A firm that equips aerial film crews needs a multirotor camera drone with a stabilised gimbal. It fits each craft with the crew's own camera and radio, so balance must be adjustable without new parts. Crews work outdoors in dry weather from rough ground. A lost rotor must not cost them the camera, and a damaged arm must be changeable on site with hand tools, leaving the others alone.

The maker is a small machining workshop. It has little money for moulds and no machine for balancing rotating parts.

| Need | Target or limit |
|---|---|
| Volume | 20 a year |
| Camera with lens | 1.4 kg; 145 mm wide, 110 mm tall; 1/4-20 UNC socket; lens front 128 mm ahead of socket |
| Balance adjustment | 5 mm each way fore and aft, 8 mm each way up and down |
| Camera load | 3 g, 42 N |
| Hover | 10 minutes at 1,100 W, from one 22.2 V pack |
| Mass ready to fly | 9 kg at most |
| Span over rotor tips; height | 1,700 mm; 700 mm at most |
| One rotor lost | hover level and hold heading |
| View | 135° each way from the nose; 25° up to straight down |
| Horizon | level while the craft banks 30° |
| Camera speed | 90°/s sideways, 120°/s tilting and levelling |
| Lens pointing down, craft on the ground | 30 mm clear |
| Drifting touchdown | 90 N sideways on one side's landing gear |
| Works cost without camera | €6,000 |

---

**What the numbers ask**

I reckon 9.0 kg, so the craft weighs 9 × 9.81 = 88.3 N and each of eight rotors carries 11.0 N in hover. The other cases are one rotor dead, 42 N on the camera, and 90 N sideways on a skid.

**Staying up with one rotor dead**

1. *Eight rotors.* Four cannot balance once one stops. With six that turn alternately, holding level and heading forces the rotor opposite the dead one to zero thrust, whatever the propeller size, so nothing is left to correct with. With eight at 21 N each, the four nearest the dead one can give 21 N, the opposite one 17.4 N and its two neighbours 8.7 N: 119 N in all, still balanced.
2. *1,100 mm motor circle, 356 mm propellers.* Neighbouring motors stand 421 mm apart, which leaves 65 mm between tips. The span is 1,100 + 356 = 1,456 mm.
3. *Direct-drive rotor motors.* Hover takes 1,100 / 8 = 138 W each. Even if all of it reached the shaft at about 5,600 rpm, the torque would be 0.23 N m, against 0.3 rated. I machine the bases and bells round bought stators and magnet rings. This works against the cost aim, but gives right- and left-hand propeller studs, so that drag tightens every nut.

**Arms that come out singly**

4. *Phenolic laminate for plates and most tubes.* Carbon is stiffer, but the cost aim rules it out, and it would screen the aerials. Arms are 25 mm tube with a 1 mm wall. Full thrust bends one at its outer clamp with 21 × 444 = 9.3 N m, or 21 MPa. The price is flex: about 16 mm at the tip, taking 7 GPa for the laminate.
5. *Two hub plates, 30 mm apart, with slit aluminium clamps between.* Short screws fix each clamp to the bottom plate; bolts through the top plate close it. A notch in the arm's root slides over a peg. Slackening four bolts and unplugging three motor leads frees one arm, and the hub stays shut; for the nose arm, the battery tray and flight controller come off first. A one-piece hub with bonded arms would be lighter but could not be repaired on site.

**Where the camera hangs**

6. *Under the hub.* A camera on the nose sees more, but about 3 kg of gimbal hung 250 mm ahead would need the 1.25 kg battery 600 mm behind, beyond the motors.
7. *Three direct-drive axes.* Geared servos have backlash that shows in the picture. Estimated needs against ratings:
   - Pan: 2.5 kg at 100 mm radius, reaching 90°/s in 0.25 s, takes 0.16 N m; rated 0.24.
   - Tilt: 1.6 kg, 5 mm off balance, takes 0.08 N m, and reaching 120°/s in 0.1 s as much again; rated 0.24.
   - Roll: 2 kg takes 0.10 N m off balance and about 0.21 to accelerate; rated 0.55.
8. *Hollow spindles, no slip ring.* The view needs 135° each way, not endless turning. Leads pass through 11 mm bores in pan and roll and only twist. Pins in rubber buffers stop pan at 153°, roll at 37°, and tilt at 32° up and 92° down.
9. *Roll bearings.* At 3 g, 2 kg hangs 134 mm ahead of the front bearing: 60 × 134 = 8 N m. With bearings 11.5 mm apart, the front one carries about 0.76 kN. That is close to the static rating of some 6802 bearings, so the make must be chosen with care.
10. *Twenty silicone dampers.* Each takes 0.5 kg at 3 mm, so 3 kg stretches them 0.9 mm. That gives about 17 Hz, well below the rotors' 93 Hz. Four slack ties hold the gimbal if dampers tear.
11. *Balance by sliding.* The camera moves 5.7 mm each way in its tray and the cradle 10 mm each way in its cheeks. The tray's collars slide on the cradle tube for roll. Pan has no such slide; the frame's layout sets its balance.

**Legs long enough for a lens pointing down**

12. *Fixed legs, 316 mm, splayed 15°.* They put the tilt axis 152 mm above the floor. Retracting legs would clear sideways shots, but add two actuators and their cost.
13. *A thin stay holds the splay.* It passes 11.6 mm from the leg's pivot, so 90 N outward at the floor, with the craft's weight on the same skid, loads it with (90 × 316 + 88.3 × 82) / 11.6 = 3.1 kN. Its 3.5 × 6 mm stainless section sees 146 MPa. Shoulder screws in reamed holes keep the play at each joint to 0.03 mm. The stay pulls 15.5 mm beside the leg, so the bracket's lug is 12 mm wide.
14. *Metal tubes and brackets.* With 90 N and the craft's weight on one skid, the cross tube sees 81 MPa at its pin holes, before the holes' own stress peaks, and the leg tube 68 MPa below its head. A hole can treble the undrilled cross tube's 67 MPa to 202, more than laminate bears. Cross and leg tubes are therefore 6061-T6, which yields at 240 or more. A lug of 6061 would yield near 115 N sideways alone, and have almost nothing in hand with the weight added, so the leg brackets are 7075-T6, nearly twice as strong.

**Power that fails in pieces**

15. *One 10 Ah pack.* It holds 222 Wh; ten minutes at 1,100 W take 183. Each rotor has its own fuse. Two 5 V converters keep the flight controller alive if a lamp lead shorts.
16. *Leads out of harm.* Phase leads run inside the arms. The GPS and compass stand on a mast, away from the battery leads.

**Making twenty a year**

- Laminate plates: routed, flat, with round-cornered openings. Tubes: sawn and drilled in jigs.
- Clamps, mounts, caps, camera tray: milled 6061; leg brackets: milled 7075. Twenty-six clamps and collars share one outline.
- Motor bases and bells, spindles, leg heads: turned, with bearing seats on common axes. Rotor bells go out for balancing with putty.
- Guards and stays: laser-cut; the stays are then reamed.
- Tees, elbow, corners, plugs: sintered nylon, so no moulds. Epoxy fills the sockets' play.
- Ball feet: rubber, from one simple two-part mould.
- Bought: stators, magnets, bearings, propellers, speed controllers, battery, radios, dampers, fasteners.

**Order of assembly and service**

1. Build each motor on its bell, then mount, guard, arm tube and cap.
2. Screw the clamps to the bottom plate, lay on the top plate, slide in arms and speed controllers.
3. Hang the power board, then the landing gear.
4. Add flight controller, battery tray and mast.
5. Build the three drives, cradle, roll frame and pan arm on the bench, join them from the lower damper plate outward, and button the gimbal in by its dampers.
6. Fit the camera; balance tilt, then roll.
7. Strap in the battery, join its plug and try each rotor's direction without propellers. Open the plug again before the propellers go on, since a live rotor could start under the hand; rejoin it last of all.

**Check against the brief**

- Volume: the methods suit 20 a year, with one cheap mould; the shop's hours are to be worked out.
- Camera fit and balance: met, 145 mm between cheeks 179 mm apart, and 5.7 and 10 mm each way against 5 and 8. Pan cannot be adjusted, which is a miss: its tube must slide in its collars, with a longer cable hole and an unbonded stop post.
- Camera at 3 g: to be tested, for the roll bearings and the laminate drop tube. With 60 N hung 170 mm ahead, the tube sees 23 MPa, which a cable hole can treble to 70; check that against the laminate's strength first.
- Hover time and 1,100 W: to be tested; the pack has 17 % in hand.
- Mass: not met, by a little. The pieces come to 8.8 kg and the leads to about 0.2, which leaves nothing under 9 kg for fuses, phase plugs and glue. Metal has to come off, first from the motor mounts, which weigh 0.47 kg in all; how much they can spare is to be worked out, and the craft is to be weighed.
- Span 1,456 mm against 1,700, height 609 mm against 700: met.
- One rotor lost: thrust suffices, 119 against 88 N; control to be tested.
- View and horizon: travel met, except that looking 25° up sideways in a 30° bank takes 55° of tilt against 32, and looking straight down there up to 120° against 92. Do you need both at once? If so, the tilt needs a longer stop slot and more slack in its leads. A clear view is not met, as the legs stand in sideways shots, and the nose arm and its propeller in shots 25° up. Is that acceptable? Two actuators would retract the legs, but leave the propeller in the picture.
- Camera speeds: to be tested.
- Lens clearance: met against 30 mm, 49 mm straight down and 38 mm at the worst point of the tilt's swing, with the camera at the ends of its slots; with 29° of roll as well, it falls to about 30 mm.
- Touchdown: the cross and leg tubes bear it by the sum above, 3 × 67 = 202 MPa at a hole against 240. The skids don't: 45 N at each foot, 152 mm from the tee, makes 92 MPa, which the bolt hole can treble to 275. Epoxy must replace that bolt. The gear is to be tested, together with the laminate deck that passes its load to the hub. Sideways alone, I estimate that the stay buckles near 130 N. Metal tubes can screen aerials as carbon would, so the range of the video and of the shutter release, which is strapped to the cross tube, is to be tested too.
- Arm change on site: met by the layout; time to be tested.
- Cost: not costed; to be worked out before release. Laminate, shared clamps, fixed legs and unmoulded nylon serve it.

Weak spots still open: soft arms, which may limit how sharply the flight controller can be tuned, and would then need a thicker wall; legs in the picture when the camera looks sideways, unless you accept them; a video aerial only about 19 mm off the floor, where stones can strike it, so the transmitter must go 20 mm higher; and a shutter wire that lies over the pan arm at full pan with the lens down, and needs a guide there.

The model that follows has neither retracting legs nor lightened mounts, nor the changes to skids, pan tube, transmitter and shutter wire. Don't release it until these and the mass are put right, the tests and the costing are done, and you have answered on the view.

design.py (build123d, millimetres) builds the pieces and their assembly, and ends with product, the parts list, where each made piece names the folder of its shop programs. Its other words: bodies: what moves as one, the first standing still; joins: how the copies of a body hold; joints: a tree, each at 0 in the pose drawn; stops: copies that meet at the end of a range; cables: drawn only; order: each copy with the way it comes from, and how far; show: about six seconds of the product at work; yearly: how many are made in a year; spec: the ratings, loads, sizes and flows of such a product; drives: what moves each axis; tools: tool points with their payload; balances: it walks, flies, swims or balances. Part 1 of 4:

FILE: design.py
"""Eight-rotor camera drone with fixed landing gear and a direct-drive three-axis gimbal."""
import math

from build123d import *


LAMINATE, TUBE_STOCK = "phenolic laminate", "phenolic laminate"
ALLOY, SHEET_ALLOY, SPINDLE_ALLOY = "aluminium 6061-T6", "aluminium 5052-H32", "aluminium 7075-T6"
STAINLESS, SHAFT_STEEL, BRASS, NYLON, RUBBER = "stainless steel 304", "stainless steel 420", "brass C360", "PA12", "rubber EPDM"
PLATE, THICK_PLATE = 2, 4
TUBE_D, TUBE_WALL = 25, 1
TUBE_R, TUBE_BORE = TUBE_D / 2, TUBE_D - 2 * TUBE_WALL
M25_CLEAR, M3_CLEAR, M4_CLEAR = 2.7, 3.2, 4.2
PRINT_PLAY, BOND, SEAT_BOND, EDGE = 0.3, 0.05, 0.03, 0.3  # on diameter in printed sockets, bonded seats and bonded bearing seats; lead-in

# Tube clamps: slit collars, wide in the hub and narrow on landing gear and gimbal
CLAMP_W, CLAMP_L, CLAMP_H, CLAMP_CORNER, CLAMP_LEAD_IN = 10, 38, 15, 0.8, 0.4
CLAMP_BOLTS, CLAMP_GAP, COLLAR_W, COLLAR_SLIT = 31, 0.5, 7, 1
PEG_D, PEG_L, PEG_SEAT, PEG_HOLE = 3, 4, 2.98, 3.1  # pegs and pins keep a tube from twisting in its clamp

# Hub; heights are measured from the arms' axis
ARM_COUNT, ARM_R, NOSE = 8, 550, -90
ARM_STEP = 360 / ARM_COUNT
ARM_ANGLES = [NOSE + k * ARM_STEP for k in range(ARM_COUNT)]
WEDGE_ANGLES = [a + ARM_STEP / 2 for a in ARM_ANGLES]
MARKED_ARMS = (1, 7)  # orange mounts and white sleeves show the heading
HUB_R, HUB_NOTCH_AT, HUB_NOTCH_R, HUB_CORNER = 110, 124, 16, 5  # outline
HUB_HOLE_D, HUB_WINDOW_AT, HUB_WINDOW_D = 44, 38, 18
CLAMP_RINGS = (58, 101)
HUB_TOP = CLAMP_H + PLATE
WAY_AT, WAY_SIDE, WAY_D = 76, 13, 9.5  # cable ways beside the speed controllers
WAY_WEDGES = (1, 2, 5, 6)
BATTERY_WEDGE, GROMMET_BORE, GROMMET_LIP = 6, 7, 1.2
ESC_AT, ESC_SIZE = 84, (40, 9, 24)
DECK_BOLT_AT, SPACER_FLATS, SPACER_L = 54, 6, 7.7
VOLTS, BOARD_T, POWER_BOARD_D, POWER_BOARD_HOLE = 22.2, 1.6, 170, 14
POWER_BOARD_TOP = -HUB_TOP - SPACER_L
POWER_BOARD_FACE = POWER_BOARD_TOP - BOARD_T  # its parts hang under it, away from the hub's screws
DECK_TOP, LAMP_LEAD_Z = POWER_BOARD_FACE - SPACER_L, POWER_BOARD_FACE - 2
DECK_SIDE, DECK_WAIST_AT, DECK_WAIST_R, DECK_HOLE_D = 124, 100, 50, 44
XT60_PITCH, XT60_PIN_HOLE, ROTOR_PLUG_AT, ROTOR_PLUG_SIZE, ROTOR_PLUG_SEAM = 7.2, 2.7, 75, (24, 16, 8.2), 8  # XT60PW, from its pins outward
SUPPLY_SOCKET_AT, SUPPLY_SOCKET_SIZE, SUPPLY_SOCKET_PITCH = (0, -62), (9.7, 7, 17), 3  # Micro-Fit 3.0
SUPPLY_WAY, SUPPLY_WAY_D, SUPPLY_PITCH, SUPPLY_LEAD_D = (0, -40), 12, 5, 2.2
BATTERY_LEAD_D, BATTERY_HOLE = 6.5, 4.8  # 8 AWG
AVIONICS_PAD, LAMP_PITCH, LAMP_SOCKET_AT = (0, 15), 1.25, 81.3
HEAD_LAMP_SOCKETS, SIDE_LAMP_SOCKETS, SHUTTER_SOCKET = (-129, -90, -51), (185, -5), 175  # JST GH, by their angles round the board's rim
HEAD_LAMP_ARMS, HEAD_LAMP_AT, HEAD_LAMP_SIZE = (7, 0, 1), 104, (10, 16, 7)
SIDE_LAMP_AT, SIDE_LAMP_D, SIDE_LAMP_H = (104, -29), 10, 13

# Arm tip, measured from the motor's axis
ARM_ROOT = CLAMP_RINGS[0] - CLAMP_W / 2
MOUNT_BACK, MOUNT_STOP, MOUNT_WALL = -63, -31, -23.5
MOUNT_TOP, MOUNT_LOW, MOUNT_CORNER = 14, 14.5, 4
MOUNT_SCREWS, MOUNT_PEG = (-58, -36.5), -47
MOUNT_WAIST, MOUNT_WAIST_R, MOUNT_BLEND = 14.5, 7, 6
PLATFORM_D, PLATFORM_TOP, PLATFORM_T = 46, 3, 4
POST_AT, POST_ANGLE, POST_D = 20, 24, 5.5
GUARD_TOP, GUARD_T, GUARD_ROOT, GUARD_SCREW, GUARD_W, GUARD_WINDOW = -12.5, 1, -30, -27, 23, 11
GUARD_THREAD = 6
LEAD_HOLE_D, LEAD_HOLE_Z = 9, 7.6
CAP_PLAY = 0.2
ARM_L = ARM_R + MOUNT_STOP - ARM_ROOT
SLEEVE_L, SLEEVE_T, SLEEVE_END = 175, 0.3, MOUNT_BACK - 0.5

# Rotor motor, measured from its mounting face
MOTOR_D, MOTOR_FLANGE_D, MOTOR_FLANGE_T, MOTOR_PCD = 44, 43, 5, 25
MOTOR_PILOT_D, MOTOR_PILOT_L, MOTOR_BOSS_D, MOTOR_BOSS_TOP = 14, 1.5, 16, 26
PILOT_HOLE_D = MOTOR_PILOT_D + 0.1
MOTOR_VENT_AT, MOTOR_VENT_D, MOTOR_NOTCH_AT, MOTOR_NOTCH_W = 16, 6, 14, 8
RIM_VENTS, RIM_VENT_AT, RIM_VENT_W = 12, 20.5, 4  # air inlets round the base's rim; the lead notch takes the place of two
MOTOR_BEARING = (5, 6.9, 7.3, 11, 5)  # 685: bore, inner ring, outer ring's bore, outside, width
MOTOR_STATOR_D, MOTOR_STACK, MOTOR_STACK_Z, MOTOR_SLOTS, MOTOR_POLES = 35, 14, 9, 12, 14
MOTOR_RING_D, MOTOR_LEAD_Z, AIR_GAP = 42, 3, 0.3
BELL_RIM, BELL_CEILING, BELL_EAVE, BELL_TOP = 5.6, 27, 29, 32
BELL_VENTS, BELL_VENT_AT, BELL_VENT_D = 6, 14.5, 8
SEAT_D, SEAT_Z, STUD_D, STUD_TOP, STUD_THREAD = 18, 40, 6, 57.5, 11
SHAFT_D, SHAFT_FOOT, SHAFT_TOP, SHAFT_FLAT, FLAT_W, GRUB_Z = 5, -3.5, 36.5, 2, 3.6, 33.8
SHAFT_SEAT = SHAFT_D - 0.02  # the shaft is pressed into the bell; the grub screw is its second lock
CLIP_GROOVE_D, CLIP_GROOVE_W, CLIP_D, CLIP_T = 3.2, 0.65, 7, 0.6  # DIN 6799 3.2
PROP_D, PROP_HUB_D, PROP_HUB_H = 356, 20, 9
PROP_ROWS = [(7, 12, 6.5, 12), (24, 19, 5.5, 24), (50, 30, 3.8, 22), (80, 31, 3, 14.5),
             (120, 25, 2.2, 9.5), (155, 17, 1.6, 7.5), (172, 10, 1.2, 6.5), (PROP_D / 2, 4, 0.8, 6.5)]  # radius, chord, thickness, pitch angle
PROP_ANGLES = (20, -20, 35, 75, 20, 40, -46, 22)
CONE_D, CONE_SKIRT, CONE_H, CONE_TIP_D, CONE_THREAD, TOMMY_D, TOMMY_Z = 13, 3.5, 18, 5, 9.5, 2, 14.5

# Upper deck
STANDOFF_D, STANDOFF_L, STANDOFF_THREAD = 6, 28, 7
STANDOFFS = [(x, y) for x in (-25, 25) for y in (-86, 25)]
BATTERY_SIZE, BATTERY_Y, PAD_T = (56, 175, 57), -52, 4
TRAY_W, TRAY_L, TRAY_WINDOWS, TRAY_WINDOW = 60, 168, (-112, -58, -6), (32, 34)
STRAPS, STRAP_W, STRAP_T = (-106, -35), 20, 1.2
BUCKLE, BUCKLE_BAR, BUCKLE_LEAN = (13, STRAP_W + 6), 3, 35
BALANCE_PLUG_AT, BALANCE_PLUG_SIZE = (42, -125, 52), (5, 18, 8)  # JST XH, seven ways
TRAY_Z = HUB_TOP + STANDOFF_L
BATTERY_Z = TRAY_Z + PLATE + PAD_T
CONTROLLER_Y, CONTROLLER_SIZE, CONTROLLER_PLATE = -58, (39, 54, 15), (40, 80)
ISOLATORS = [(x, CONTROLLER_Y + y) for x in (-13, 13) for y in (-33, 33)]
ISOLATOR_D, ISOLATOR_H, ISOLATOR_NECK = 9, 7, 4
CONTROLLER_Z = HUB_TOP + ISOLATOR_H + PLATE
RECEIVER_AT, RECEIVER_SIZE = (-41, 0), (25, 40, 12)
AERIAL_AT, AERIAL_D, AERIAL_L, AERIAL_LEAN, AERIAL_ROOT, AERIAL_SOCKET = (-56, 56), 3, 132, 42, 9, 20
AERIAL_APEX, HOLDER_D, HOLDER_H = 3, 14, 9
MAST_Y, MAST_D, MAST_L, MAST_SOCKET = 82, 4, 170, 12
MAST_FOOT_D, MAST_FOOT_H, GPS_SEAT_D, GPS_SEAT_H, GPS_SOCKET = 16, 24, 16, 10, 7
GPS_D, GPS_T = 47, 7
GPS_COIL_R, GPS_COIL_TOP, GPS_COIL_STEP, MAST_TIE_TAIL = 6, 20, 17, 7  # the lead winds down the mast, a quarter turn to each step
MAST_Z = HUB_TOP + MAST_FOOT_H - MAST_SOCKET
GPS_Z = MAST_Z + MAST_L - GPS_SOCKET + GPS_SEAT_H
MAIN_PLUG_AT, MAIN_PLUG_TURN, MAIN_PLUG_LEAN, MAIN_PLUG_SIZE, MAIN_PITCH = (-62, -70, 66), -55, 50, (12, 26, 38), 13

# Landing gear
CROSS_Z = DECK_TOP - THICK_PLATE - CLAMP_H
CROSS_L, CROSS_CLAMPS = 378, (-32, 32)
CROSS_WALL, SKID_WALL, CORE_L, CORE_BORE = 2, 1.5, 60, 14
PIVOT_X, PIVOT_DROP, LEG_L, LEG_SPLAY = 184, 31, 316, 15
BRACKET_D, BRACKET_IN, BRACKET_OUT, BRACKET_TOP, LUG_W, LUG_END, LUG_BLEND = 31, 6, 8, 15, 12, 7, 6  # the stay pulls beside the leg and twists the lug
BRACKET_THREAD = 21.5
HEAD_TOP, HEAD_SHOULDER, HEAD_SLOT, HEAD_SLOT_W, HEAD_FLATS, HEAD_FLATS_END = 9, 14, 10, LUG_W + 0.1, 21, 7
HEAD_END, HEAD_BORE, HEAD_BORE_END = 54, 18, 34
STAY_X, STAY_ON_LEG, STAY_W, STAY_EYE, STAY_T = 138, 24, 3.5, 10, 6
FIT_D, FIT_PLAY, FIT_CLEAR, FIT_THREAD = 5, 0.03, 5.1, 8  # shoulder screws in reamed holes hold the splay without play
TEE_D, TEE_H, TEE_FLOOR, TEE_BOLT_Z, TEE_SLEEVE_D, TEE_SLEEVE_L, TEE_PIN_Y = 30, 35, 10, 28, 16, 60, 22
TEE_SEATS, TEE_GUSSET = TEE_D + 0.4, 6  # a gusset ahead of the leg and one behind it
SKID_D, SKID_SPAN, FOOT_D, FOOT_GRIP = 10, 364, 22, 3
BUMPER_D, BUMPER_BORE, BUMPER_L, BUMPER_AT = 15, SKID_D - 0.4, 50, 90
LEG_TUBE_L = LEG_L - HEAD_SHOULDER - TEE_FLOOR
SPLAY = math.radians(LEG_SPLAY)
STAY_RUN = (PIVOT_X + STAY_ON_LEG * math.sin(SPLAY) - STAY_X, PIVOT_DROP + STAY_ON_LEG * math.cos(SPLAY))
STAY_L = math.hypot(*STAY_RUN)
LEG_BOLT_L, STAY_BOLT_L = HEAD_FLATS - 1, TUBE_D + STAY_T - 1  # the shoulders end short, so that the nuts clamp
HUB_Z = FOOT_D / 2 + LEG_L * math.cos(SPLAY) + PIVOT_DROP - CROSS_Z
SHUTTER_X, SHUTTER_SIZE, SHUTTER_STRAP_X, SHUTTER_STRAP_W = -127, (80, 20, 11), -115, 16
SHUTTER_PLUG_AT, SHUTTER_PLUG_SIZE = 88, (6, 8, 12)
PLUG_FLANGE, PLUG_L = 2, 10
CRUSH_L, CRUSH_WINDOW, CRUSH_WINDOW_AT = 14, (12, 5), 6.2

# Gimbal isolator
DAMPER_PLATE_D, DAMPER_COUNT, DAMPER_AT, DAMPER_D, DAMPER_H, DAMPER_NECK = 140, 20, 62, 15, 14, 7
DAMPER_PLATE_HOLES, DAMPER_WINDOW_AT, DAMPER_WINDOW_D = (44, 14), 41, 18
DAMPER_LIP, DAMPER_GRIP, ISOLATOR_GRIP = 1.5, 2, 1.2  # a ball's lip: its height, and how far it stands over its hole
TIE_SECTION, TIE_SLACK, TIE_GAPS = (2.5, 1), 5, (2, 6, 12, 16)  # each tie starts at one of these dampers
SOCKET_WAY_D = 9  # lets a socket reach the gear nuts
DAMPER_TOP = CROSS_Z - CLAMP_H - PLATE
TIE_AT = DAMPER_AT * math.cos(math.pi / DAMPER_COUNT)
PAN_TOP = DAMPER_TOP - DAMPER_H - PLATE

# Gimbal drives, measured from the base's face
SMALL, LARGE = (60, 0), (76, 3)  # the bell's diameter, and how much longer than the small drive
DRIVE_H, DRIVE_FLANGE_D, DRIVE_FLANGE_T, DRIVE_BOSS_D, DRIVE_BOSS_TOP = 24, 44, 6.5, 29, 18
DRIVE_BEARING, DRIVE_BEARING_Z = (15, 17.9, 18.4, 24, 5), 4.5  # 6802
DRIVE_LAND_D = DRIVE_BEARING[3] - 2.4
DRIVE_SPRING = (20, 23.8, 0.6)  # wave washer: bore, outside, fitted height
DRIVE_STACK, DRIVE_STACK_Z, DRIVE_SLOTS, DRIVE_POLES = 7, 8.8, 24, 22
DRIVE_RIM, DRIVE_CEILING, DRIVE_DISC = 7, 18.5, 20
DRIVE_CLAMPS = 20
DRIVE_HOLES = [(x * CLAMP_BOLTS / 2, y * DRIVE_CLAMPS / 2) for x in (-1, 1) for y in (-1, 1)]
DRIVE_HOLE_R = math.hypot(CLAMP_BOLTS, DRIVE_CLAMPS) / 2
DRIVE_NOTCH_ANGLE, DRIVE_NOTCH_AT, DRIVE_NOTCH_W, DRIVE_LEAD_Z = 61, 19, 5, 4.8
SPINDLE_BORE, SPINDLE_SEAT_D, SPINDLE_FLATS, SPINDLE_FOOT, SPINDLE_THREAD = 11, 17, 28, 0.5, 5
RING_NUT_D, RING_NUT_T, RING_NUT_NOSE, PIN_HOLE_D, PIN_HOLE_AT, PIN_HOLE_L = 22.5, 3.8, 0.5, 1.5, 9.4, 2

# Gimbal frame
PAN_POSE = -3
PAN_TUBE_Z = PAN_TOP - DRIVE_H - CLAMP_H
TILT_Z, TILT_AHEAD, ROLL_BAR_Y = -248, 37, 111  # the depths balance the pan axis
ROLL_BASE_Y = ROLL_BAR_Y + CLAMP_H + DRIVE_H + LARGE[1]
DROP_Y = ROLL_BASE_Y + PLATE + CLAMP_H
ELBOW_Y = DROP_Y - TILT_AHEAD
ELBOW_D, ELBOW_STOP, ELBOW_ARM, ELBOW_LEG, ELBOW_BOLTS, ELBOW_SEATS = 31, 14, 40, 56, (28, 30), 30
PAN_TUBE_FRONT, DROP_TUBE_END = -17, -23
TUBE_WAY_D, LINER_BORE, LINER_LIP_D, LINER_LIP = 11, 9.6, 12.8, 0.8  # the ways pass the leads with their plugs on, and are then lined
PAN_TUBE_L = ELBOW_Y - ELBOW_STOP - PAN_TUBE_FRONT
DROP_TUBE_L = PAN_TUBE_Z - ELBOW_STOP - TILT_Z - DROP_TUBE_END
PAN_TUBE_WAY, DROP_TUBE_WAY, ROLL_BAR_WAY = 68, 52, 95
GIMBAL_BOARD, GIMBAL_BOARD_CORNER, GIMBAL_BOARD_HOLES = (60, 40), 2, (52, 32)
GIMBAL_BOARD_X, GIMBAL_BOARD_DROP, GIMBAL_BOARD_AHEAD = 7, 37, 23
GIMBAL_SOCKETS = {"tilt": (-13, -16), "sensor": (0, -16), "roll": (13, -16), "pan": (13, 16), "radio": (0, 16),
                  "video": (-13, 16), "supply": (-26, 1.5), "home": (25.3, 8.2)}
ROLL_BAR_L, SIDE_X, SIDE_W, SIDE_H, SIDE_FRONT = 286, 120.5, 25, 20, -20
CORNER_WALL, CORNER_REACH, CORNER_STOP, CORNER_BOLT = 2.5, 44, 16, 31
SIDE_L = ROLL_BAR_Y - CORNER_STOP - SIDE_FRONT
SIDE_IN = SIDE_X - SIDE_W / 2
CAGE_L, CAGE_H, CAGE_BACK, CAGE_BACK_H, CAGE_PLAY = 36, 32, 6, 36, 0.1
CAGE_HOLES = DRIVE_HOLE_R * math.sqrt(2)
IDLER_H, IDLER_IN, IDLER_OUT, IDLER_BACK = 30, 2, 5, 28
IDLER_BEARING, IDLER_FLANGE = (8, 10.6, 11, 16, 5), (18, 1)  # F688
IDLER_BORE = IDLER_BEARING[3] + SEAT_BOND
AXLE_SHIM_D, AXLE_BUSH_D, AXLE_BUSH_BORE = 10, 11, IDLER_BEARING[0] + 0.02
AXLE_HEAD_D, AXLE_HEAD_T, AXLE_THREAD_D, AXLE_THREAD_L, AXLE_SLOT = 10.5, 2.5, 5, 8, (1.6, 1.2)
CHEEK_LEFT, CHEEK_RIGHT, CRADLE_DROP = -SIDE_IN + DRIVE_H, 103, 60
CHEEK_HEAD, CHEEK_W, CHEEK_FOOT, CHEEK_CORNER, CHEEK_WINDOW = (42, 31), 28, 15, 4, (10, 20)
CRADLE_SLIDE = 10  # up and down in the cheeks' slots, to balance the tilt
CRADLE_START = CHEEK_LEFT + THICK_PLATE
CRADLE_L = CHEEK_RIGHT - THICK_PLATE - CRADLE_START
INSERT_L, INSERT_SCREWS, INSERT_HOLE = 12, 15, 7
CAMERA_X, CAMERA_TRAY, CAMERA_TRAY_Y, CAMERA_CLAMPS = 26, (50, 76, 6), 14, 38
TRIPOD_Y, TRIPOD_D, TRIPOD_SLOT, TRAY_POCKET = 31, 6.35, (18, 6.6), (22, 30)  # 1/4-20 UNC
CAMERA_SCREW_L = CAMERA_TRAY[2] + 4.5  # ISO 1222
CAMERA_Z = -CRADLE_DROP + CLAMP_H + CAMERA_TRAY[2]
SENSOR_X, SENSOR_SIZE = 81, (22, 16, 5)
RADIO_PLATE, RADIO_PLATE_Z, TRANSMITTER_X, TRANSMITTER_Z, TRANSMITTER_SIZE = (40, 80), 24, -5, 42, (26, 14, 36)
ROD_AERIAL_D, ROD_AERIAL_L = 7, 156
SMA_D, SMA_PITCH, SMA_L, SMA_NUT = 6.35, 0.706, 6.5, (9, 10)  # RP-SMA, 1/4-36 UNS
SUPPLY_PLUG_AT, SUPPLY_PLUG_LEAN, SUPPLY_PLUG_SIZE = (-49, 74, -113), -22, (15.5, 8, 24)  # XT60

PAN_STOP, ROLL_STOP, TILT_STOPS = 153, 37, (-32, 92)  # the pan is counted from the nose
STOP_PIN_D, STOP_PIN_HOLE, STOP_PIN_L = 5, 5.1, {"pan": 20, "roll": 60, "tilt": 40}
PAN_STOP_AT, ROLL_STOP_AT, TILT_STOP_AT = 42, 46, 22
BUFFER_D, BUFFER_BORE, BUFFER_L, BUFFER_END = 8, STOP_PIN_D - 0.2, 6, 1
ARC_PLAY, ARC_RIM, STOP_PLATE_HUB, STOP_PLATE_HOLE = 0.3, 4.5, 24, 14
STOP_BLOCK_W, STOP_BLOCK_H, STOP_BLOCK_SCREWS, TAPPING_PILOT = 14, 9, 12, 2.4
PAN_POST_Y, PAN_POST_W, PAN_POST_D, PAN_POST_GAP = (36, 58), 12, 30, 0.5
HOME_AT, HOME_SIZE, HOME_MAGNET = 54, (8, 8, 4), (6, 3)  # a Hall switch passes under the magnet when the camera faces the nose
PAN_POST_TOP = PAN_TOP - STOP_BLOCK_H - PAN_POST_GAP - PAN_TUBE_Z
PAN_PIN_TOP = PAN_POST_TOP + BUFFER_L + 2 * BUFFER_END

# Camera, measured from the tripod socket: height, left, right, front, back, corner radius
CAMERA_ROWS = [(0, -84, 53, -26, 25, 8), (5, -88, 57, -30, 28, 11), (34, -88, 57, -30, 29, 12), (62, -88, 56, -30, 28, 12),
               (75, -85, 51, -27, 26, 12), (82, -72, 46, -22, 22, 12), (85, -52, 40, -15, 17, 10)]
GRIP_ROWS = [(1, -85, -52, -48, -10, 13), (7, -87, -49, -52, -10, 15), (55, -87, -49, -53, -10, 15),
             (68, -86, -50, -52, -10, 15), (78, -78, -54, -36, -10, 10)]
PRISM_ROWS = [(70, -29, 29, -46, 27, 9), (84, -26, 26, -45, 30, 9), (100, -17, 17, -34, 29, 8), (107, -11, 11, -18, 24, 6)]
LENS_Z, LENS_MOUNT_Y, LENS_MOUNT_D, LENS_D, LENS_L, GLASS_D = 37, -44, 70, 72, 84, 48
TRIGGER_AT, TRIGGER_SIZE = (-43, -30, 44), (10, 16, 18)

ON_FLOOR = (Align.CENTER, Align.CENTER, Align.MIN)
HANGING = (Align.CENTER, Align.CENTER, Align.MAX)


def polar(radius, angle, side=0):
    """The point at that radius and angle, moved sideways by side."""
    a = math.radians(angle)
    return radius * math.cos(a) - side * math.sin(a), radius * math.sin(a) + side * math.cos(a)


def turned_over(points):
    """Points of the hub, as they lie on the power board, which faces down."""
    return [(x, -y) for x, y in points]


def eased(points):
    """A closed profile of (radius, height); a third number is a chamfer on that corner."""
    out = []
    for before, here, after in zip(points[-1:] + points[:-1], points, points[1:] + points[:1]):
        for other in (before, after) if len(here) > 2 else ():
            share = here[2] / math.dist(here[:2], other[:2])
            out.append((here[0] + share * (other[0] - here[0]), here[1] + share * (other[1] - here[1])))
        if len(here) == 2:
            out.append(here)
    return out


def half_section(profile):
    with BuildSketch(Plane.XZ) as section:
        Polygon(*profile, align=None)
    return section.sketch


def drilled(points, d, depth=None, plane=Plane.XY):
    """Cutters for holes at points of a plane: through, or depth deep below it."""
    start, length = (-200, 400) if depth is None else (-depth, depth)
    return [Solid.make_cylinder(d / 2, length, Plane(plane.from_local_coords((x, y, start)), z_dir=plane.z_dir)) for x, y in points]


def tapped(points, d, depth, plane=Plane.XY):
    """Cutters for blind threads below a plane, with the core hole that runs on past them."""
    pitch = PITCH[d]
    return drilled(points, d, depth, plane) + drilled(points, d - pitch, depth + 3 * pitch, plane)


PITCH = {2.5: 0.45, 3: 0.5, 4: 0.7, 5: 0.8, 6: 1}
HUB_BOLT_HOLES = [polar(r, a, s * CLAMP_BOLTS / 2) for a in ARM_ANGLES for r in CLAMP_RINGS for s in (-1, 1)]
HUB_WAYS = [polar(WAY_AT, WEDGE_ANGLES[k], s * WAY_SIDE) for k in WAY_WEDGES for s in (-1, 1)]
DECK_BOLTS = [(x * DECK_BOLT_AT, y * DECK_BOLT_AT) for x in (-1, 1) for y in (-1, 1)]
BATTERY_PADS = [polar(WAY_AT, WEDGE_ANGLES[BATTERY_WEDGE], s * WAY_SIDE) for s in (1, -1)]
CROSS_BOLTS = [(x, s * CLAMP_BOLTS / 2) for x in CROSS_CLAMPS for s in (-1, 1)]
CLAMP_HOLES = [(0, s * CLAMP_BOLTS / 2) for s in (-1, 1)]
CAP_HOLES = [(x, y) for x in MOUNT_SCREWS for _, y in CLAMP_HOLES]
MOTOR_HOLES = [polar(MOTOR_PCD / 2, 45 + 90 * k) for k in range(4)]
MOTOR_VENTS = [polar(MOTOR_VENT_AT, a) for a in (-90, 90)]
RIM_VENT_ANGLES = [180 + (k + 0.5) * 360 / RIM_VENTS for k in range(1, RIM_VENTS - 1)]
BELL_VENT_HOLES = [polar(BELL_VENT_AT, (k + 0.5) * 360 / BELL_VENTS) for k in range(BELL_VENTS)]
POSTS = [polar(POST_AT, s * POST_ANGLE) for s in (-1, 1)]
GUARD_HOLES = POSTS + [(GUARD_SCREW, 0)]
DAMPER_HOLES = [polar(DAMPER_AT, (k + 0.5) * 360 / DAMPER_COUNT) for k in range(DAMPER_COUNT)]
DAMPER_WINDOWS = [polar(DAMPER_WINDOW_AT, a) for a in (-127, -53, 53, 90, 127)]
DRIVE_CROSS_HOLES = [polar(DRIVE_HOLE_R, 90 * k) for k in range(4)]
CAGE_BOLTS = [(x * CAGE_HOLES / 2, y * CAGE_HOLES / 2) for x in (-1, 1) for y in (-1, 1)]
INSERT_HOLES = [(s * INSERT_SCREWS / 2, 0) for s in (-1, 1)]
CAMERA_TRAY_HOLES = [(x * CAMERA_CLAMPS / 2, y) for x in (-1, 1) for _, y in CLAMP_HOLES]
GIMBAL_BOARD_SCREWS = [(x * GIMBAL_BOARD_HOLES[0] / 2, y * GIMBAL_BOARD_HOLES[1] / 2) for x in (-1, 1) for y in (-1, 1)]
STOP_BLOCK_HOLES = [polar(PAN_STOP_AT, NOSE + s * STOP_BLOCK_SCREWS) for s in (-1, 1)]
PIN_HOLES = [(s * PIN_HOLE_AT, 0) for s in (-1, 1)]


# ---------------------------------------------------------------- hub

def hub_outline():
    with BuildSketch() as outline:
        RegularPolygon(HUB_R, ARM_COUNT, major_radius=False, rotation=ARM_STEP / 2)
        with Locations(*[polar(HUB_NOTCH_AT, a) for a in WEDGE_ANGLES]):
            Circle(HUB_NOTCH_R, mode=Mode.SUBTRACT)
        fillet(outline.vertices(), HUB_CORNER)
        Circle(HUB_HOLE_D / 2, mode=Mode.SUBTRACT)
    return outline.sketch


def make_bottom_plate():
    with BuildPart() as plate:
        extrude(hub_outline(), PLATE)
        add(drilled(HUB_BOLT_HOLES + DECK_BOLTS, M3_CLEAR), mode=Mode.SUBTRACT)
        add(drilled(HUB_WAYS, WAY_D), mode=Mode.SUBTRACT)
        add(drilled([polar(HUB_WINDOW_AT, a) for a in ARM_ANGLES], HUB_WINDOW_D), mode=Mode.SUBTRACT)
    return plate.part


TOP_PLATE_SCREWS = STANDOFFS + [(0, MAST_Y), AERIAL_AT]


def make_top_plate():
    with BuildPart() as plate:
        extrude(hub_outline(), PLATE)
        add(drilled(HUB_BOLT_HOLES + TOP_PLATE_SCREWS, M3_CLEAR), mode=Mode.SUBTRACT)
        add(drilled(HUB_WAYS, WAY_D), mode=Mode.SUBTRACT)
        add(drilled(ISOLATORS, ISOLATOR_NECK), mode=Mode.SUBTRACT)
    return plate.part


def clamp_outline():
    """A clamp seen along its tube."""
    with BuildSketch(Plane.YZ) as outline:
        RectangleRounded(CLAMP_L, 2 * CLAMP_H, CLAMP_CORNER)
        Circle(TUBE_R, mode=Mode.SUBTRACT)
    return outline.sketch


def slit_ring(width):
    with BuildPart() as ring:
        extrude(clamp_outline(), width / 2, both=True)
        chamfer([edge for edge in ring.edges().filter_by(GeomType.CIRCLE) if abs(edge.radius - TUBE_R) < 0.01], CLAMP_LEAD_IN)
        with Locations((0, CLAMP_L / 2, 0)):
            Box(2 * width, CLAMP_L / 2, COLLAR_SLIT, mode=Mode.SUBTRACT)
    return ring.part


def make_hub_clamp():
    """Tapped below its slit: short screws fix it to the bottom plate, and the bolts through the top plate draw it shut."""
    with BuildPart() as clamp:
        add(slit_ring(CLAMP_W))
        add(drilled(CLAMP_HOLES, 3), mode=Mode.SUBTRACT)
        add(drilled(CLAMP_HOLES, M3_CLEAR, CLAMP_H, Plane.XY.offset(CLAMP_H)), mode=Mode.SUBTRACT)
        add(drilled([(0, 0)], PEG_SEAT, CLAMP_H), mode=Mode.SUBTRACT)
    return clamp.part


def make_collar():
    with BuildPart() as collar:
        add(slit_ring(COLLAR_W))
        add(drilled(CLAMP_HOLES, M3_CLEAR), mode=Mode.SUBTRACT)
    return collar.part


def make_pinned_collar():
    with BuildPart() as collar:
        add(make_collar())
        add(drilled([(0, 0)], PEG_SEAT), mode=Mode.SUBTRACT)
    return collar.part


def make_board_spacer():
    """Tapped through: it locks the deck bolt as a stud, and a spanner holds it there."""
    with BuildPart() as spacer:
        with BuildSketch():
            RegularPolygon(SPACER_FLATS / 2, 6, major_radius=False)
        extrude(amount=SPACER_L)
        add(drilled([(0, 0)], 3), mode=Mode.SUBTRACT)
    return spacer.part


def make_power_board():
    with BuildPart() as board:
        with BuildSketch():
            Circle(POWER_BOARD_D / 2)
            Circle(POWER_BOARD_HOLE / 2, mode=Mode.SUBTRACT)
        extrude(amount=BOARD_T)
        add(drilled(DECK_BOLTS, M3_CLEAR), mode=Mode.SUBTRACT)
        add(drilled(turned_over(BATTERY_PADS), BATTERY_HOLE), mode=Mode.SUBTRACT)
        add(drilled([polar(ROTOR_PLUG_AT, a, s * XT60_PITCH / 2) for a in WEDGE_ANGLES for s in (-1, 1)], XT60_PIN_HOLE), mode=Mode.SUBTRACT)
    return board.part


def make_gear_deck():
    with BuildPart() as deck:
        with BuildSketch() as outline:
            Rectangle(DECK_SIDE, DECK_SIDE)
            with PolarLocations(DECK_WAIST_AT, 4):
                Circle(DECK_WAIST_R, mode=Mode.SUBTRACT)
            fillet(outline.vertices(), 8)
            Circle(DECK_HOLE_D / 2, mode=Mode.SUBTRACT)
        extrude(amount=THICK_PLATE)
        add(drilled(DECK_BOLTS + CROSS_BOLTS, M3_CLEAR), mode=Mode.SUBTRACT)
    return deck.part


# ---------------------------------------------------------------- tubes

# Each tube runs along x from 0: its length, and its holes as (x, the side they are drilled from, diameter, through both walls)
DOWN, UP, FRONT, BACK, LEFT, RIGHT = (0, 0, -1), (0, 0, 1), (0, -1, 0), (0, 1, 0), (-1, 0, 0), (1, 0, 0)
ARM_TUBE, ARM_NOTCH = (ARM_L, [(ARM_R + MOUNT_PEG - ARM_ROOT, DOWN, PEG_HOLE, False)]), CLAMP_RINGS[0] - ARM_ROOT
CROSS_TUBE = CROSS_L, [(CROSS_L / 2 + s * x, side, d, True) for s in (-1, 1) for x, side, d in ((PIVOT_X, UP, M4_CLEAR), (STAY_X, FRONT, FIT_CLEAR), (CROSS_CLAMPS[1], UP, PEG_HOLE))]
LEG_TUBE = LEG_TUBE_L, [(STAY_ON_LEG - HEAD_SHOULDER, FRONT, FIT_CLEAR, True), (LEG_L - HEAD_SHOULDER - TEE_BOLT_Z, UP, M3_CLEAR, True)]
SKID_TUBE = SKID_SPAN + 2 * FOOT_GRIP, [(SKID_SPAN / 2 + FOOT_GRIP + TEE_PIN_Y, FRONT, M3_CLEAR, True)]
PAN_TUBE = PAN_TUBE_L, [(-PAN_TUBE_FRONT, UP, TUBE_WAY_D, False), (PAN_TUBE_WAY - PAN_TUBE_FRONT, DOWN, TUBE_WAY_D, False),
                        (ELBOW_Y - ELBOW_BOLTS[0] - PAN_TUBE_FRONT, FRONT, M3_CLEAR, True)]
DROP_TUBE = DROP_TUBE_L, [(-DROP_TUBE_END, FRONT, TUBE_WAY_D, False), (DROP_TUBE_WAY - DROP_TUBE_END, FRONT, TUBE_WAY_D, False),
                          (DROP_TUBE_L + ELBOW_STOP - ELBOW_BOLTS[1], UP, M3_CLEAR, True), (-DROP_TUBE_END - DRIVE_CLAMPS / 2, FRONT, PEG_HOLE, True)]
ROLL_BAR = ROLL_BAR_L, [(ROLL_BAR_L / 2, BACK, TUBE_WAY_D, False), (ROLL_BAR_L / 2 + ROLL_STOP_AT, BACK, STOP_PIN_HOLE, True)] + [
    (ROLL_BAR_L / 2 + s * x, side, d, both) for s in (-1, 1) for x, side, d, both in ((ROLL_BAR_WAY, FRONT, TUBE_WAY_D, False), (SIDE_X, UP, M3_CLEAR, True))]
CRADLE_TUBE = CRADLE_L, []
SIDE_TUBE = SIDE_L, [(-SIDE_FRONT, FRONT, AXLE_BUSH_D + 0.1, True), (TILT_STOP_AT - SIDE_FRONT, FRONT, STOP_PIN_HOLE, True),
                     (ROLL_BAR_Y - CORNER_BOLT - SIDE_FRONT, UP, M3_CLEAR, True)]


def wall_holes(holes):
    return [cutter for x, side, d, both in holes
            for cutter in drilled([(0, 0)], d, None if both else TUBE_D, Plane(Vector(x, 0, 0) + Vector(side) * TUBE_D, z_dir=side))]


def round_tube(length, holes, d=TUBE_D, wall=TUBE_WALL):
    with BuildPart() as tube:
        with BuildSketch(Plane.YZ):
            Circle(d / 2)
            Circle(d / 2 - wall, mode=Mode.SUBTRACT)
        extrude(amount=length)
        if holes:
            add(wall_holes(holes), mode=Mode.SUBTRACT)
    return tube.part


def make_arm_tube():
    """The notch in its root slides over the inner clamp's peg, so that an arm draws out once its four bolts are slack."""
    with BuildPart() as tube:
        add(round_tube(*ARM_TUBE))
        extrude(lead_notch(-ARM_NOTCH, PEG_HOLE, 180), -TUBE_D, mode=Mode.SUBTRACT)
    return tube.part


def make_cross_tube():
    return round_tube(*CROSS_TUBE, wall=CROSS_WALL)


def make_leg_tube():
    return round_tube(*LEG_TUBE)


def make_skid():
    return round_tube(*SKID_TUBE, SKID_D, SKID_WALL)


def make_pan_tube():
    return round_tube(*PAN_TUBE)


def make_drop_tube():
    return round_tube(*DROP_TUBE)


def make_roll_bar():
    return round_tube(*ROLL_BAR)


def make_cradle_tube():
    return round_tube(*CRADLE_TUBE)


def make_side_tube():
    with BuildPart() as tube:
        with BuildSketch(Plane.YZ):
            Rectangle(SIDE_W, SIDE_H)
            Rectangle(SIDE_W - 2 * TUBE_WALL, SIDE_H - 2 * TUBE_WALL, mode=Mode.SUBTRACT)
        extrude(amount=SIDE_L)
        add(wall_holes(SIDE_TUBE[1]), mode=Mode.SUBTRACT)
    return tube.part


def make_tube_plug():
    with BuildPart() as plug:
        r = (TUBE_BORE - PRINT_PLAY) / 2
        revolve(half_section(eased([(2, PLUG_FLANGE), (TUBE_R, PLUG_FLANGE, 1), (TUBE_R, 0), (r, 0), (r, -PLUG_L, 0.8),
                                    (r - 1.6, -PLUG_L), (r - 1.6, 0), (2, 0)])), Axis.Z)
    return plug.part


def crush_plug(section):
    """Bonded inside a tube (along x), so that a cross bolt (along z) clamps through solid nylon."""
    with BuildPart() as plug:
        extrude(section, CRUSH_L / 2, both=True)
        chamfer(plug.edges().group_by(Axis.X)[0] + plug.edges().group_by(Axis.X)[-1], 0.6)
        with BuildSketch(Plane.YZ):
            with Locations((-CRUSH_WINDOW_AT, 0), (CRUSH_WINDOW_AT, 0)):
                SlotOverall(*CRUSH_WINDOW, rotation=90)
        extrude(amount=CRUSH_L, both=True, mode=Mode.SUBTRACT)
        add(drilled([(0, 0)], M3_CLEAR), mode=Mode.SUBTRACT)
    return plug.part


def make_crush_plug():
    with BuildSketch(Plane.YZ) as section:
        Circle((TUBE_BORE - PRINT_PLAY) / 2)
    return crush_plug(section.sketch)


def make_side_crush_plug():
    with BuildSketch(Plane.YZ) as section:
        RectangleRounded(*(size - 2 * TUBE_WALL - PRINT_PLAY for size in (SIDE_W, SIDE_H)), 1.5)
    return crush_plug(section.sketch)


def make_side_plug():
    with BuildPart() as plug:
        Box(SIDE_W, SIDE_H, PLUG_FLANGE, align=ON_FLOOR)
        chamfer(plug.edges().group_by(Axis.Z)[-1], 0.8)
        w, h = (size - 2 * TUBE_WALL - PRINT_PLAY for size in (SIDE_W, SIDE_H))
        Box(w, h, PLUG_L, align=HANGING)
        chamfer(plug.edges().group_by(Axis.Z)[0], 0.6)
        Box(w - 3.2, h - 3.2, PLUG_L, align=HANGING, mode=Mode.SUBTRACT)
    return plug.part


# ---------------------------------------------------------------- arm tip

def mount_plan(start, end):
    """The outline of mount and cap seen from above, between two places along the arm."""
    with BuildSketch() as plan:
        with Locations((MOUNT_BACK / 2, 0)):
            RectangleRounded(-MOUNT_BACK, CLAMP_L, MOUNT_CORNER)
        Circle(PLATFORM_D / 2)
        fillet([v for v in plan.vertices() if -PLATFORM_D / 2 < v.X < -MOUNT_BLEND and abs(abs(v.Y) - CLAMP_L / 2) < 0.01], MOUNT_BLEND)
        with Locations(*[(MOUNT_PEG, s * (MOUNT_WAIST + MOUNT_WAIST_R)) for s in (-1, 1)]):
            Circle(MOUNT_WAIST_R, mode=Mode.SUBTRACT)
        with Locations(((start + end) / 2, 0)):
            Rectangle(end - start, 2 * PLATFORM_D, mode=Mode.INTERSECT)
    return plan.sketch


def make_motor_mount():
    with BuildPart() as mount:
        steps = ((MOUNT_BACK - 1, MOUNT_STOP, -MOUNT_LOW, -CLAMP_GAP / 2), (MOUNT_STOP, GUARD_ROOT, -MOUNT_LOW, MOUNT_TOP),
                 (GUARD_ROOT, MOUNT_WALL, GUARD_TOP, MOUNT_TOP), (MOUNT_WALL, PLATFORM_D, PLATFORM_TOP - PLATFORM_T, PLATFORM_TOP))
        for start, end, low, high in steps:  # saddle, tube stop, bulkhead, platform
            extrude(Pos(0, 0, low) * mount_plan(start, end), high - low, dir=UP)
        with Locations(*[(x, y, GUARD_TOP) for x, y in POSTS]):
            Cylinder(POST_D / 2, PLATFORM_TOP - PLATFORM_T - GUARD_TOP, align=ON_FLOOR)
        add(drilled([(0, 0)], TUBE_D, -MOUNT_BACK, Plane.YZ.offset(MOUNT_STOP)), mode=Mode.SUBTRACT)
        add(drilled([(0, LEAD_HOLE_Z)], LEAD_HOLE_D, plane=Plane.YZ), mode=Mode.SUBTRACT)
        add(drilled([(0, 0)], PILOT_HOLE_D), mode=Mode.SUBTRACT)
        add(drilled(MOTOR_HOLES, M3_CLEAR), mode=Mode.SUBTRACT)
        add(drilled(MOTOR_VENTS, MOTOR_VENT_D), mode=Mode.SUBTRACT)
        add(drilled(CAP_HOLES, 3), mode=Mode.SUBTRACT)
        add(drilled([(MOUNT_PEG, 0)], PEG_SEAT), mode=Mode.SUBTRACT)
        add(tapped([(x, -y) for x, y in GUARD_HOLES], 2.5, GUARD_THREAD, Plane((0, 0, GUARD_TOP), (1, 0, 0), DOWN)), mode=Mode.SUBTRACT)
    return mount.part


def make_mount_cap():
    with BuildPart() as cap:
        extrude(Pos(0, 0, CLAMP_GAP / 2) * mount_plan(MOUNT_BACK - 1, MOUNT_STOP - CAP_PLAY), MOUNT_TOP - CLAMP_GAP / 2, dir=UP)
        add(drilled([(0, 0)], TUBE_D, plane=Plane.YZ), mode=Mode.SUBTRACT)
        add(drilled(CAP_HOLES, M3_CLEAR), mode=Mode.SUBTRACT)
    return cap.part


def make_guard_plate():
    with BuildPart() as guard:
        with BuildSketch():
            start, end = GUARD_ROOT + CAP_PLAY, POSTS[0][0] + 3.5
            with Locations(((start + end) / 2, 0)):
                RectangleRounded(end - start, GUARD_W, 3)
            with Locations((-4, 0)):
                SlotOverall(32, GUARD_WINDOW, mode=Mode.SUBTRACT)
        extrude(amount=GUARD_T)
        add(drilled(GUARD_HOLES, M25_CLEAR), mode=Mode.SUBTRACT)
    return guard.part


# ---------------------------------------------------------------- rotor motor

MOTOR_SEAT_R, MOTOR_LAND_R = (MOTOR_BEARING[3] + SEAT_BOND) / 2, MOTOR_BEARING[3] / 2 - 0.8
MOTOR_BEARING_Z = (-MOTOR_PILOT_L, MOTOR_BOSS_TOP - MOTOR_BEARING[4])
MOTOR_BASE = eased([
    (MOTOR_SEAT_R, -MOTOR_PILOT_L, EDGE), (MOTOR_PILOT_D / 2, -MOTOR_PILOT_L, EDGE), (MOTOR_PILOT_D / 2, 0), (MOTOR_FLANGE_D / 2, 0, EDGE),
    (MOTOR_FLANGE_D / 2, MOTOR_FLANGE_T, EDGE), (MOTOR_BOSS_D / 2 + 1, MOTOR_FLANGE_T), (MOTOR_BOSS_D / 2 + 1, MOTOR_STACK_Z),
    (MOTOR_BOSS_D / 2, MOTOR_STACK_Z), (MOTOR_BOSS_D / 2, MOTOR_BOSS_TOP, 0.5), (MOTOR_SEAT_R, MOTOR_BOSS_TOP, EDGE), (MOTOR_SEAT_R, MOTOR_BEARING_Z[1]),
    (MOTOR_LAND_R, MOTOR_BEARING_Z[1]), (MOTOR_LAND_R, MOTOR_BEARING_Z[0] + MOTOR_BEARING[4]), (MOTOR_SEAT_R, MOTOR_BEARING_Z[0] + MOTOR_BEARING[4])])
MOTOR_RING_TOP = MOTOR_STACK_Z + MOTOR_STACK + 1
SOCKET_END = SHAFT_TOP + 0.3
MOTOR_BELL = eased([
    (MOTOR_RING_D / 2, BELL_RIM, EDGE), (MOTOR_D / 2, BELL_RIM, 0.2), (MOTOR_D / 2, BELL_EAVE - 0.5), (MOTOR_D / 2 - 1.5, BELL_EAVE + 1), (SEAT_D / 2 + 2, BELL_TOP),
    (SEAT_D / 2, BELL_TOP), (SEAT_D / 2, SEAT_Z, EDGE), (STUD_D / 2, SEAT_Z), (STUD_D / 2, STUD_TOP, 0.7), (0, STUD_TOP), (0, SOCKET_END + 0.5),
    (SHAFT_D / 2 - 0.1, SOCKET_END + 0.5), (SHAFT_D / 2 - 0.1, SOCKET_END), (SHAFT_SEAT / 2, SOCKET_END), (SHAFT_SEAT / 2, BELL_CEILING),
    (MOTOR_RING_D / 2 - 1, BELL_CEILING), (MOTOR_RING_D / 2 - 1, MOTOR_RING_TOP), (MOTOR_RING_D / 2, MOTOR_RING_TOP)])
MOTOR_SHAFT = eased([(0, SHAFT_FOOT), (SHAFT_D / 2, SHAFT_FOOT, EDGE), (SHAFT_D / 2, SHAFT_TOP, EDGE), (0, SHAFT_TOP)])
CLIP_Z = MOTOR_BEARING_Z[0] - CLIP_T
CONE_NUT = eased([(STUD_D / 2, 0), (CONE_D / 2, 0, EDGE), (CONE_D / 2, CONE_SKIRT), (CONE_D / 2 - 0.8, CONE_SKIRT + 1), (CONE_TIP_D / 2, CONE_H, 1),
                  (0, CONE_H), (0, CONE_THREAD + 2), (STUD_D / 2 - 0.5, CONE_THREAD + 2), (STUD_D / 2 - 0.5, CONE_THREAD), (STUD_D / 2, CONE_THREAD)])


def lead_notch(at, width, angle):
    with BuildSketch() as notch:
        with Locations(Rot(0, 0, angle) * Pos(at + 10, 0)):
            SlotCenterToCenter(20, width)
    return notch.sketch


def make_motor_base():
    with BuildPart() as base:
        revolve(half_section(MOTOR_BASE), Axis.Z)
        extrude(lead_notch(MOTOR_NOTCH_AT, MOTOR_NOTCH_W, 180), MOTOR_FLANGE_T, mode=Mode.SUBTRACT)
        for angle in RIM_VENT_ANGLES:
            extrude(lead_notch(RIM_VENT_AT, RIM_VENT_W, angle), MOTOR_FLANGE_T, mode=Mode.SUBTRACT)
        add(drilled(MOTOR_HOLES, 3), mode=Mode.SUBTRACT)
        add(drilled(MOTOR_VENTS, MOTOR_VENT_D), mode=Mode.SUBTRACT)
    return base.part


def make_motor_bell():
    with BuildPart() as bell:
        revolve(half_section(MOTOR_BELL), Axis.Z)
        add(drilled(BELL_VENT_HOLES, BELL_VENT_D), mode=Mode.SUBTRACT)
        add(drilled([(0, GRUB_Z)], 3, SEAT_D / 2 + 1, Plane.YZ.offset(SEAT_D / 2 + 1)), mode=Mode.SUBTRACT)
    return bell.part


def make_motor_shaft():
    with BuildPart() as shaft:
        revolve(half_section(MOTOR_SHAFT), Axis.Z)
        with BuildSketch(Plane.XY.offset(MOTOR_BEARING_Z[0])):
            Circle(SHAFT_D)
            Circle(CLIP_GROOVE_D / 2, mode=Mode.SUBTRACT)
        extrude(amount=-CLIP_GROOVE_W, mode=Mode.SUBTRACT)
        with Locations((SHAFT_FLAT + SHAFT_D / 2, 0, GRUB_Z)):
            Box(SHAFT_D, 2 * SHAFT_D, FLAT_W, mode=Mode.SUBTRACT)
    return shaft.part

def make_cone_nut():
    with BuildPart() as nut:
        revolve(half_section(CONE_NUT), Axis.Z)
        add(drilled([(0, TOMMY_Z)], TOMMY_D, plane=Plane.YZ), mode=Mode.SUBTRACT)
    return nut.part


def wound_stator(bore, outside, stack, z, slots, overhang, tail):
    """Laminations with a coil on each tooth, and the sleeved tail that takes the leads out: (angle, from, to, width, height of its middle)."""
    root, tip = bore / 2 + 2, outside / 2 - 1.2
    spread = math.tan(math.pi / slots)
    with BuildPart() as stator:
        with BuildSketch(Plane.XY.offset(z)):
            Circle(outside / 2)
            Circle(tip - 0.4, mode=Mode.SUBTRACT)
            with PolarLocations(tip, slots, 180 / slots):
                Rectangle(4, 1.6, mode=Mode.SUBTRACT)
            Circle(root + 0.4)
            Circle((bore + BOND) / 2, mode=Mode.SUBTRACT)
        extrude(amount=stack)
        with BuildSketch(Plane.XY.offset(z - overhang)):
            with PolarLocations(0, slots):
                Polygon((root, 0.4 - root * spread), (tip - 0.3, 1 - tip * spread), (tip - 0.3, tip * spread - 1), (root, root * spread - 0.4), align=None)
        extrude(amount=stack + 2 * overhang)
        angle, start, end, width, middle = tail
        with Locations(Rot(0, 0, angle) * Pos(start, 0, middle - 1.3)):
            Box(end - start, width, 2.6, align=(Align.MIN, Align.CENTER, Align.MIN))
            Box(2, width, z - middle + 0.8, align=(Align.MIN, Align.CENTER, Align.MIN))
    return stator.part


def magnet_ring(outside, stator_d, top, height, poles):
    with BuildPart() as ring:
        with BuildSketch(Plane.XY.offset(top)):
            Circle((outside - BOND) / 2)
            Circle(stator_d / 2 + AIR_GAP, mode=Mode.SUBTRACT)
            with PolarLocations(stator_d / 2, poles):
                Rectangle(outside - stator_d - 2.6, 1.6, mode=Mode.SUBTRACT)
        extrude(amount=-height)
    return ring.part


def make_motor_stator():
    return wound_stator(MOTOR_BOSS_D, MOTOR_STATOR_D, MOTOR_STACK, MOTOR_STACK_Z, MOTOR_SLOTS, 2.5,
                        (180, MOTOR_NOTCH_AT, MOTOR_FLANGE_D / 2 - 1, MOTOR_NOTCH_W - 0.6, MOTOR_LEAD_Z))


def make_motor_magnets():
    return magnet_ring(MOTOR_RING_D, MOTOR_STATOR_D, MOTOR_RING_TOP, MOTOR_STACK + 2, MOTOR_POLES)


def blade_section(radius, chord, thickness, pitch, hand):
    plane = Plane((radius, 0, PROP_HUB_H / 2), (0, hand * math.cos(math.radians(pitch)), math.sin(math.radians(pitch))), (hand, 0, 0))
    foil = [(-0.55, 0.06), (-0.2, 0.45), (0.15, 0.6), (0.38, 0.35), (0.45, 0), (0.36, -0.28), (0.1, -0.38), (-0.25, -0.25), (-0.55, -0.06)]
    with BuildSketch(plane) as section:
        with BuildLine():
            skin = Spline(*[(u * chord, v * thickness) for u, v in foil])
            Line(skin @ 1, skin @ 0)
        make_face()
    return section.sketch


def make_propeller(hand=1):
    with BuildPart() as blade:
        loft([blade_section(*row, hand) for row in PROP_ROWS])
    with BuildPart() as propeller:
        Cylinder(PROP_HUB_D / 2, PROP_HUB_H, align=ON_FLOOR)
        with PolarLocations(0, 2):
            add(blade.part)
        add(drilled([(0, 0)], STUD_D + 0.1), mode=Mode.SUBTRACT)
    return propeller.part


# ---------------------------------------------------------------- upper deck

STANDOFF = eased([(0, 0), (STANDOFF_D / 2, 0, EDGE), (STANDOFF_D / 2, STANDOFF_L, EDGE), (0, STANDOFF_L)])
FOOT_THREAD = 7
MAST_FOOT = eased([(0, 0), (MAST_FOOT_D / 2, 0, EDGE), (MAST_FOOT_D / 2, 3), (4.5, 7), (4.5, MAST_FOOT_H, 0.8), (0, MAST_FOOT_H)])
GPS_SEAT = eased([(0, 0), (4.5, 0, 0.8), (4.5, 2), (GPS_SEAT_D / 2, GPS_SEAT_H - 3), (GPS_SEAT_D / 2, GPS_SEAT_H, EDGE), (0, GPS_SEAT_H)])
MAST_HOLE = 4.1
UNDERSIDE = Plane((0, 0, 0), (1, 0, 0), DOWN)


def make_standoff():
    with BuildPart() as standoff:
        revolve(half_section(STANDOFF), Axis.Z)
        for face in (UNDERSIDE, Plane.XY.offset(STANDOFF_L)):
            add(tapped([(0, 0)], 3, STANDOFF_THREAD, face), mode=Mode.SUBTRACT)
    return standoff.part


def make_battery_tray():
    with BuildPart() as tray:
        with BuildSketch():
            with Locations((0, BATTERY_Y)):
                RectangleRounded(TRAY_W, TRAY_L, 6)
            with Locations(*[(s * (BATTERY_SIZE[0] / 2 + 5), y) for s in (-1, 1) for y in STRAPS]):
                RectangleRounded(10, STRAP_W + 5, 2, mode=Mode.SUBTRACT)
            with Locations(*[(0, y) for y in TRAY_WINDOWS]):
                RectangleRounded(*TRAY_WINDOW, 6, mode=Mode.SUBTRACT)
        extrude(amount=PLATE)
        add(drilled(STANDOFFS, M3_CLEAR), mode=Mode.SUBTRACT)
    return tray.part


def make_battery_pad():
    with BuildPart() as pad:
        with BuildSketch():
            with Locations((0, BATTERY_Y)):
                RectangleRounded(BATTERY_SIZE[0] - 2, TRAY_L - 2, 5)
            with Locations(*[(x + math.copysign(STANDOFF_D, x), y) for x, y in STANDOFFS]):  # leaves the tray's screws free
                SlotCenterToCenter(2 * STANDOFF_D, STANDOFF_D + 2, mode=Mode.SUBTRACT)
        extrude(amount=PAD_T)
    return pad.part


def make_controller_plate():
    with BuildPart() as plate:
        with BuildSketch():
            with Locations((0, CONTROLLER_Y)):
                RectangleRounded(*CONTROLLER_PLATE, 6)
        extrude(amount=PLATE)
        add(drilled(ISOLATORS, ISOLATOR_NECK), mode=Mode.SUBTRACT)
    return plate.part


def make_mast_foot():
    with BuildPart() as foot:
        revolve(half_section(MAST_FOOT), Axis.Z)
        add(tapped([(0, 0)], 3, FOOT_THREAD, UNDERSIDE), mode=Mode.SUBTRACT)
        add(drilled([(0, 0)], MAST_HOLE, MAST_SOCKET, Plane.XY.offset(MAST_FOOT_H)), mode=Mode.SUBTRACT)
    return foot.part


def make_mast():
    with BuildPart() as mast:
        Cylinder(MAST_D / 2, MAST_L, align=ON_FLOOR)
    return mast.part


def make_gps_seat():
    with BuildPart() as seat:
        revolve(half_section(GPS_SEAT), Axis.Z)
        add(drilled([(0, 0)], MAST_HOLE, GPS_SOCKET, UNDERSIDE), mode=Mode.SUBTRACT)
    return seat.part


AERIAL_WAYS = [Pos(0, 0, AERIAL_APEX) * Rot(0, s * AERIAL_LEAN, 0) for s in (-1, 1)]


def make_aerial_holder():
    with BuildPart() as holder:
        Cylinder(HOLDER_D / 2, HOLDER_H, align=ON_FLOOR)
        with Locations(*AERIAL_WAYS):
            Cylinder(3.5, AERIAL_SOCKET, align=ON_FLOOR)
        with Locations(*[way * Pos(0, 0, AERIAL_ROOT) for way in AERIAL_WAYS]):
            Cylinder((AERIAL_D + PRINT_PLAY) / 2, AERIAL_SOCKET, align=ON_FLOOR, mode=Mode.SUBTRACT)
        Cylinder(TAPPING_PILOT / 2, HOLDER_H, align=ON_FLOOR, mode=Mode.SUBTRACT)
    return holder.part


# ---------------------------------------------------------------- landing gear

BRACKET_STOP = CROSS_L / 2 - PIVOT_X
BRACKET_BORE = TUBE_D + 0.1


def bracket_outline():
    with BuildSketch(Plane.YZ) as outline:
        Circle(BRACKET_D / 2)
        Rectangle(LUG_W, PIVOT_DROP + LUG_END, align=(Align.CENTER, Align.MAX))
        fillet([v for v in outline.vertices() if -BRACKET_D / 2 < v.Y < -1], LUG_BLEND)
        with Locations((0, BRACKET_TOP)):
            Rectangle(BRACKET_D, BRACKET_D, align=(Align.CENTER, Align.MIN), mode=Mode.SUBTRACT)
    return outline.sketch


def make_leg_bracket():
    with BuildPart() as bracket:
        extrude(Pos(-BRACKET_IN, 0, 0) * bracket_outline(), BRACKET_IN + BRACKET_OUT, dir=(1, 0, 0))
        add(drilled([(0, 0)], BRACKET_BORE, BRACKET_D, Plane.YZ.offset(BRACKET_STOP)), mode=Mode.SUBTRACT)
        add(drilled([(0, -PIVOT_DROP)], FIT_D, plane=Plane.XZ), mode=Mode.SUBTRACT)
        add(drilled([(0, 0)], M4_CLEAR, BRACKET_TOP, Plane.XY.offset(BRACKET_TOP)), mode=Mode.SUBTRACT)
        add(tapped([(0, 0)], 4, BRACKET_THREAD), mode=Mode.SUBTRACT)
    return bracket.part


CORE_R = TUBE_R - CROSS_WALL - BOND
CROSS_CORE = eased([(CORE_BORE / 2, 0), (CORE_R, 0, EDGE), (CORE_R, CORE_L, 0.8), (CORE_BORE / 2, CORE_L)])
CORE_HOLES = [(RIGHT, BRACKET_STOP, M4_CLEAR), (BACK, CROSS_L / 2 - STAY_X, FIT_D)]  # the way that each bolt passes, how far from the end, and its hole


def make_cross_core():
    """Bonded into an end of the cross tube, where it carries the bracket's screw and the stay's bolt."""
    with BuildPart() as core:
        revolve(half_section(CROSS_CORE), Axis.Z)
        for way, z, d in CORE_HOLES:
            add(drilled([(0, 0)], d, plane=Plane((0, 0, z), z_dir=way)), mode=Mode.SUBTRACT)
    return core.part


HEAD_SPIGOT_R, HEAD_DOME = TUBE_BORE / 2 - BOND, (4, 2.5)
LEG_HEAD = eased([(0, HEAD_TOP), (TUBE_R - HEAD_DOME[0], HEAD_TOP), (TUBE_R - 1, HEAD_TOP - HEAD_DOME[1]), (TUBE_R, 2), (TUBE_R, -HEAD_SHOULDER), (HEAD_SPIGOT_R, -HEAD_SHOULDER),
                  (HEAD_SPIGOT_R, -HEAD_END, 0.8), (HEAD_BORE / 2, -HEAD_END), (HEAD_BORE / 2, -HEAD_BORE_END), (0, -HEAD_BORE_END)])


def make_leg_head():
    with BuildPart() as head:
        revolve(half_section(LEG_HEAD), Axis.Z)
        with Locations((0, 0, -HEAD_SLOT)):
            Box(2 * TUBE_D, HEAD_SLOT_W, TUBE_D, align=ON_FLOOR, mode=Mode.SUBTRACT)
        with Locations(*[(0, s * (HEAD_FLATS + TUBE_D) / 2, -HEAD_FLATS_END) for s in (-1, 1)]):
            Box(2 * TUBE_D, TUBE_D, TUBE_D, align=ON_FLOOR, mode=Mode.SUBTRACT)
        add(drilled([(0, 0), (0, -STAY_ON_LEG)], FIT_D, plane=Plane.XZ), mode=Mode.SUBTRACT)
    return head.part


STAY_HOLES = [(0, 0), (STAY_L, 0)]
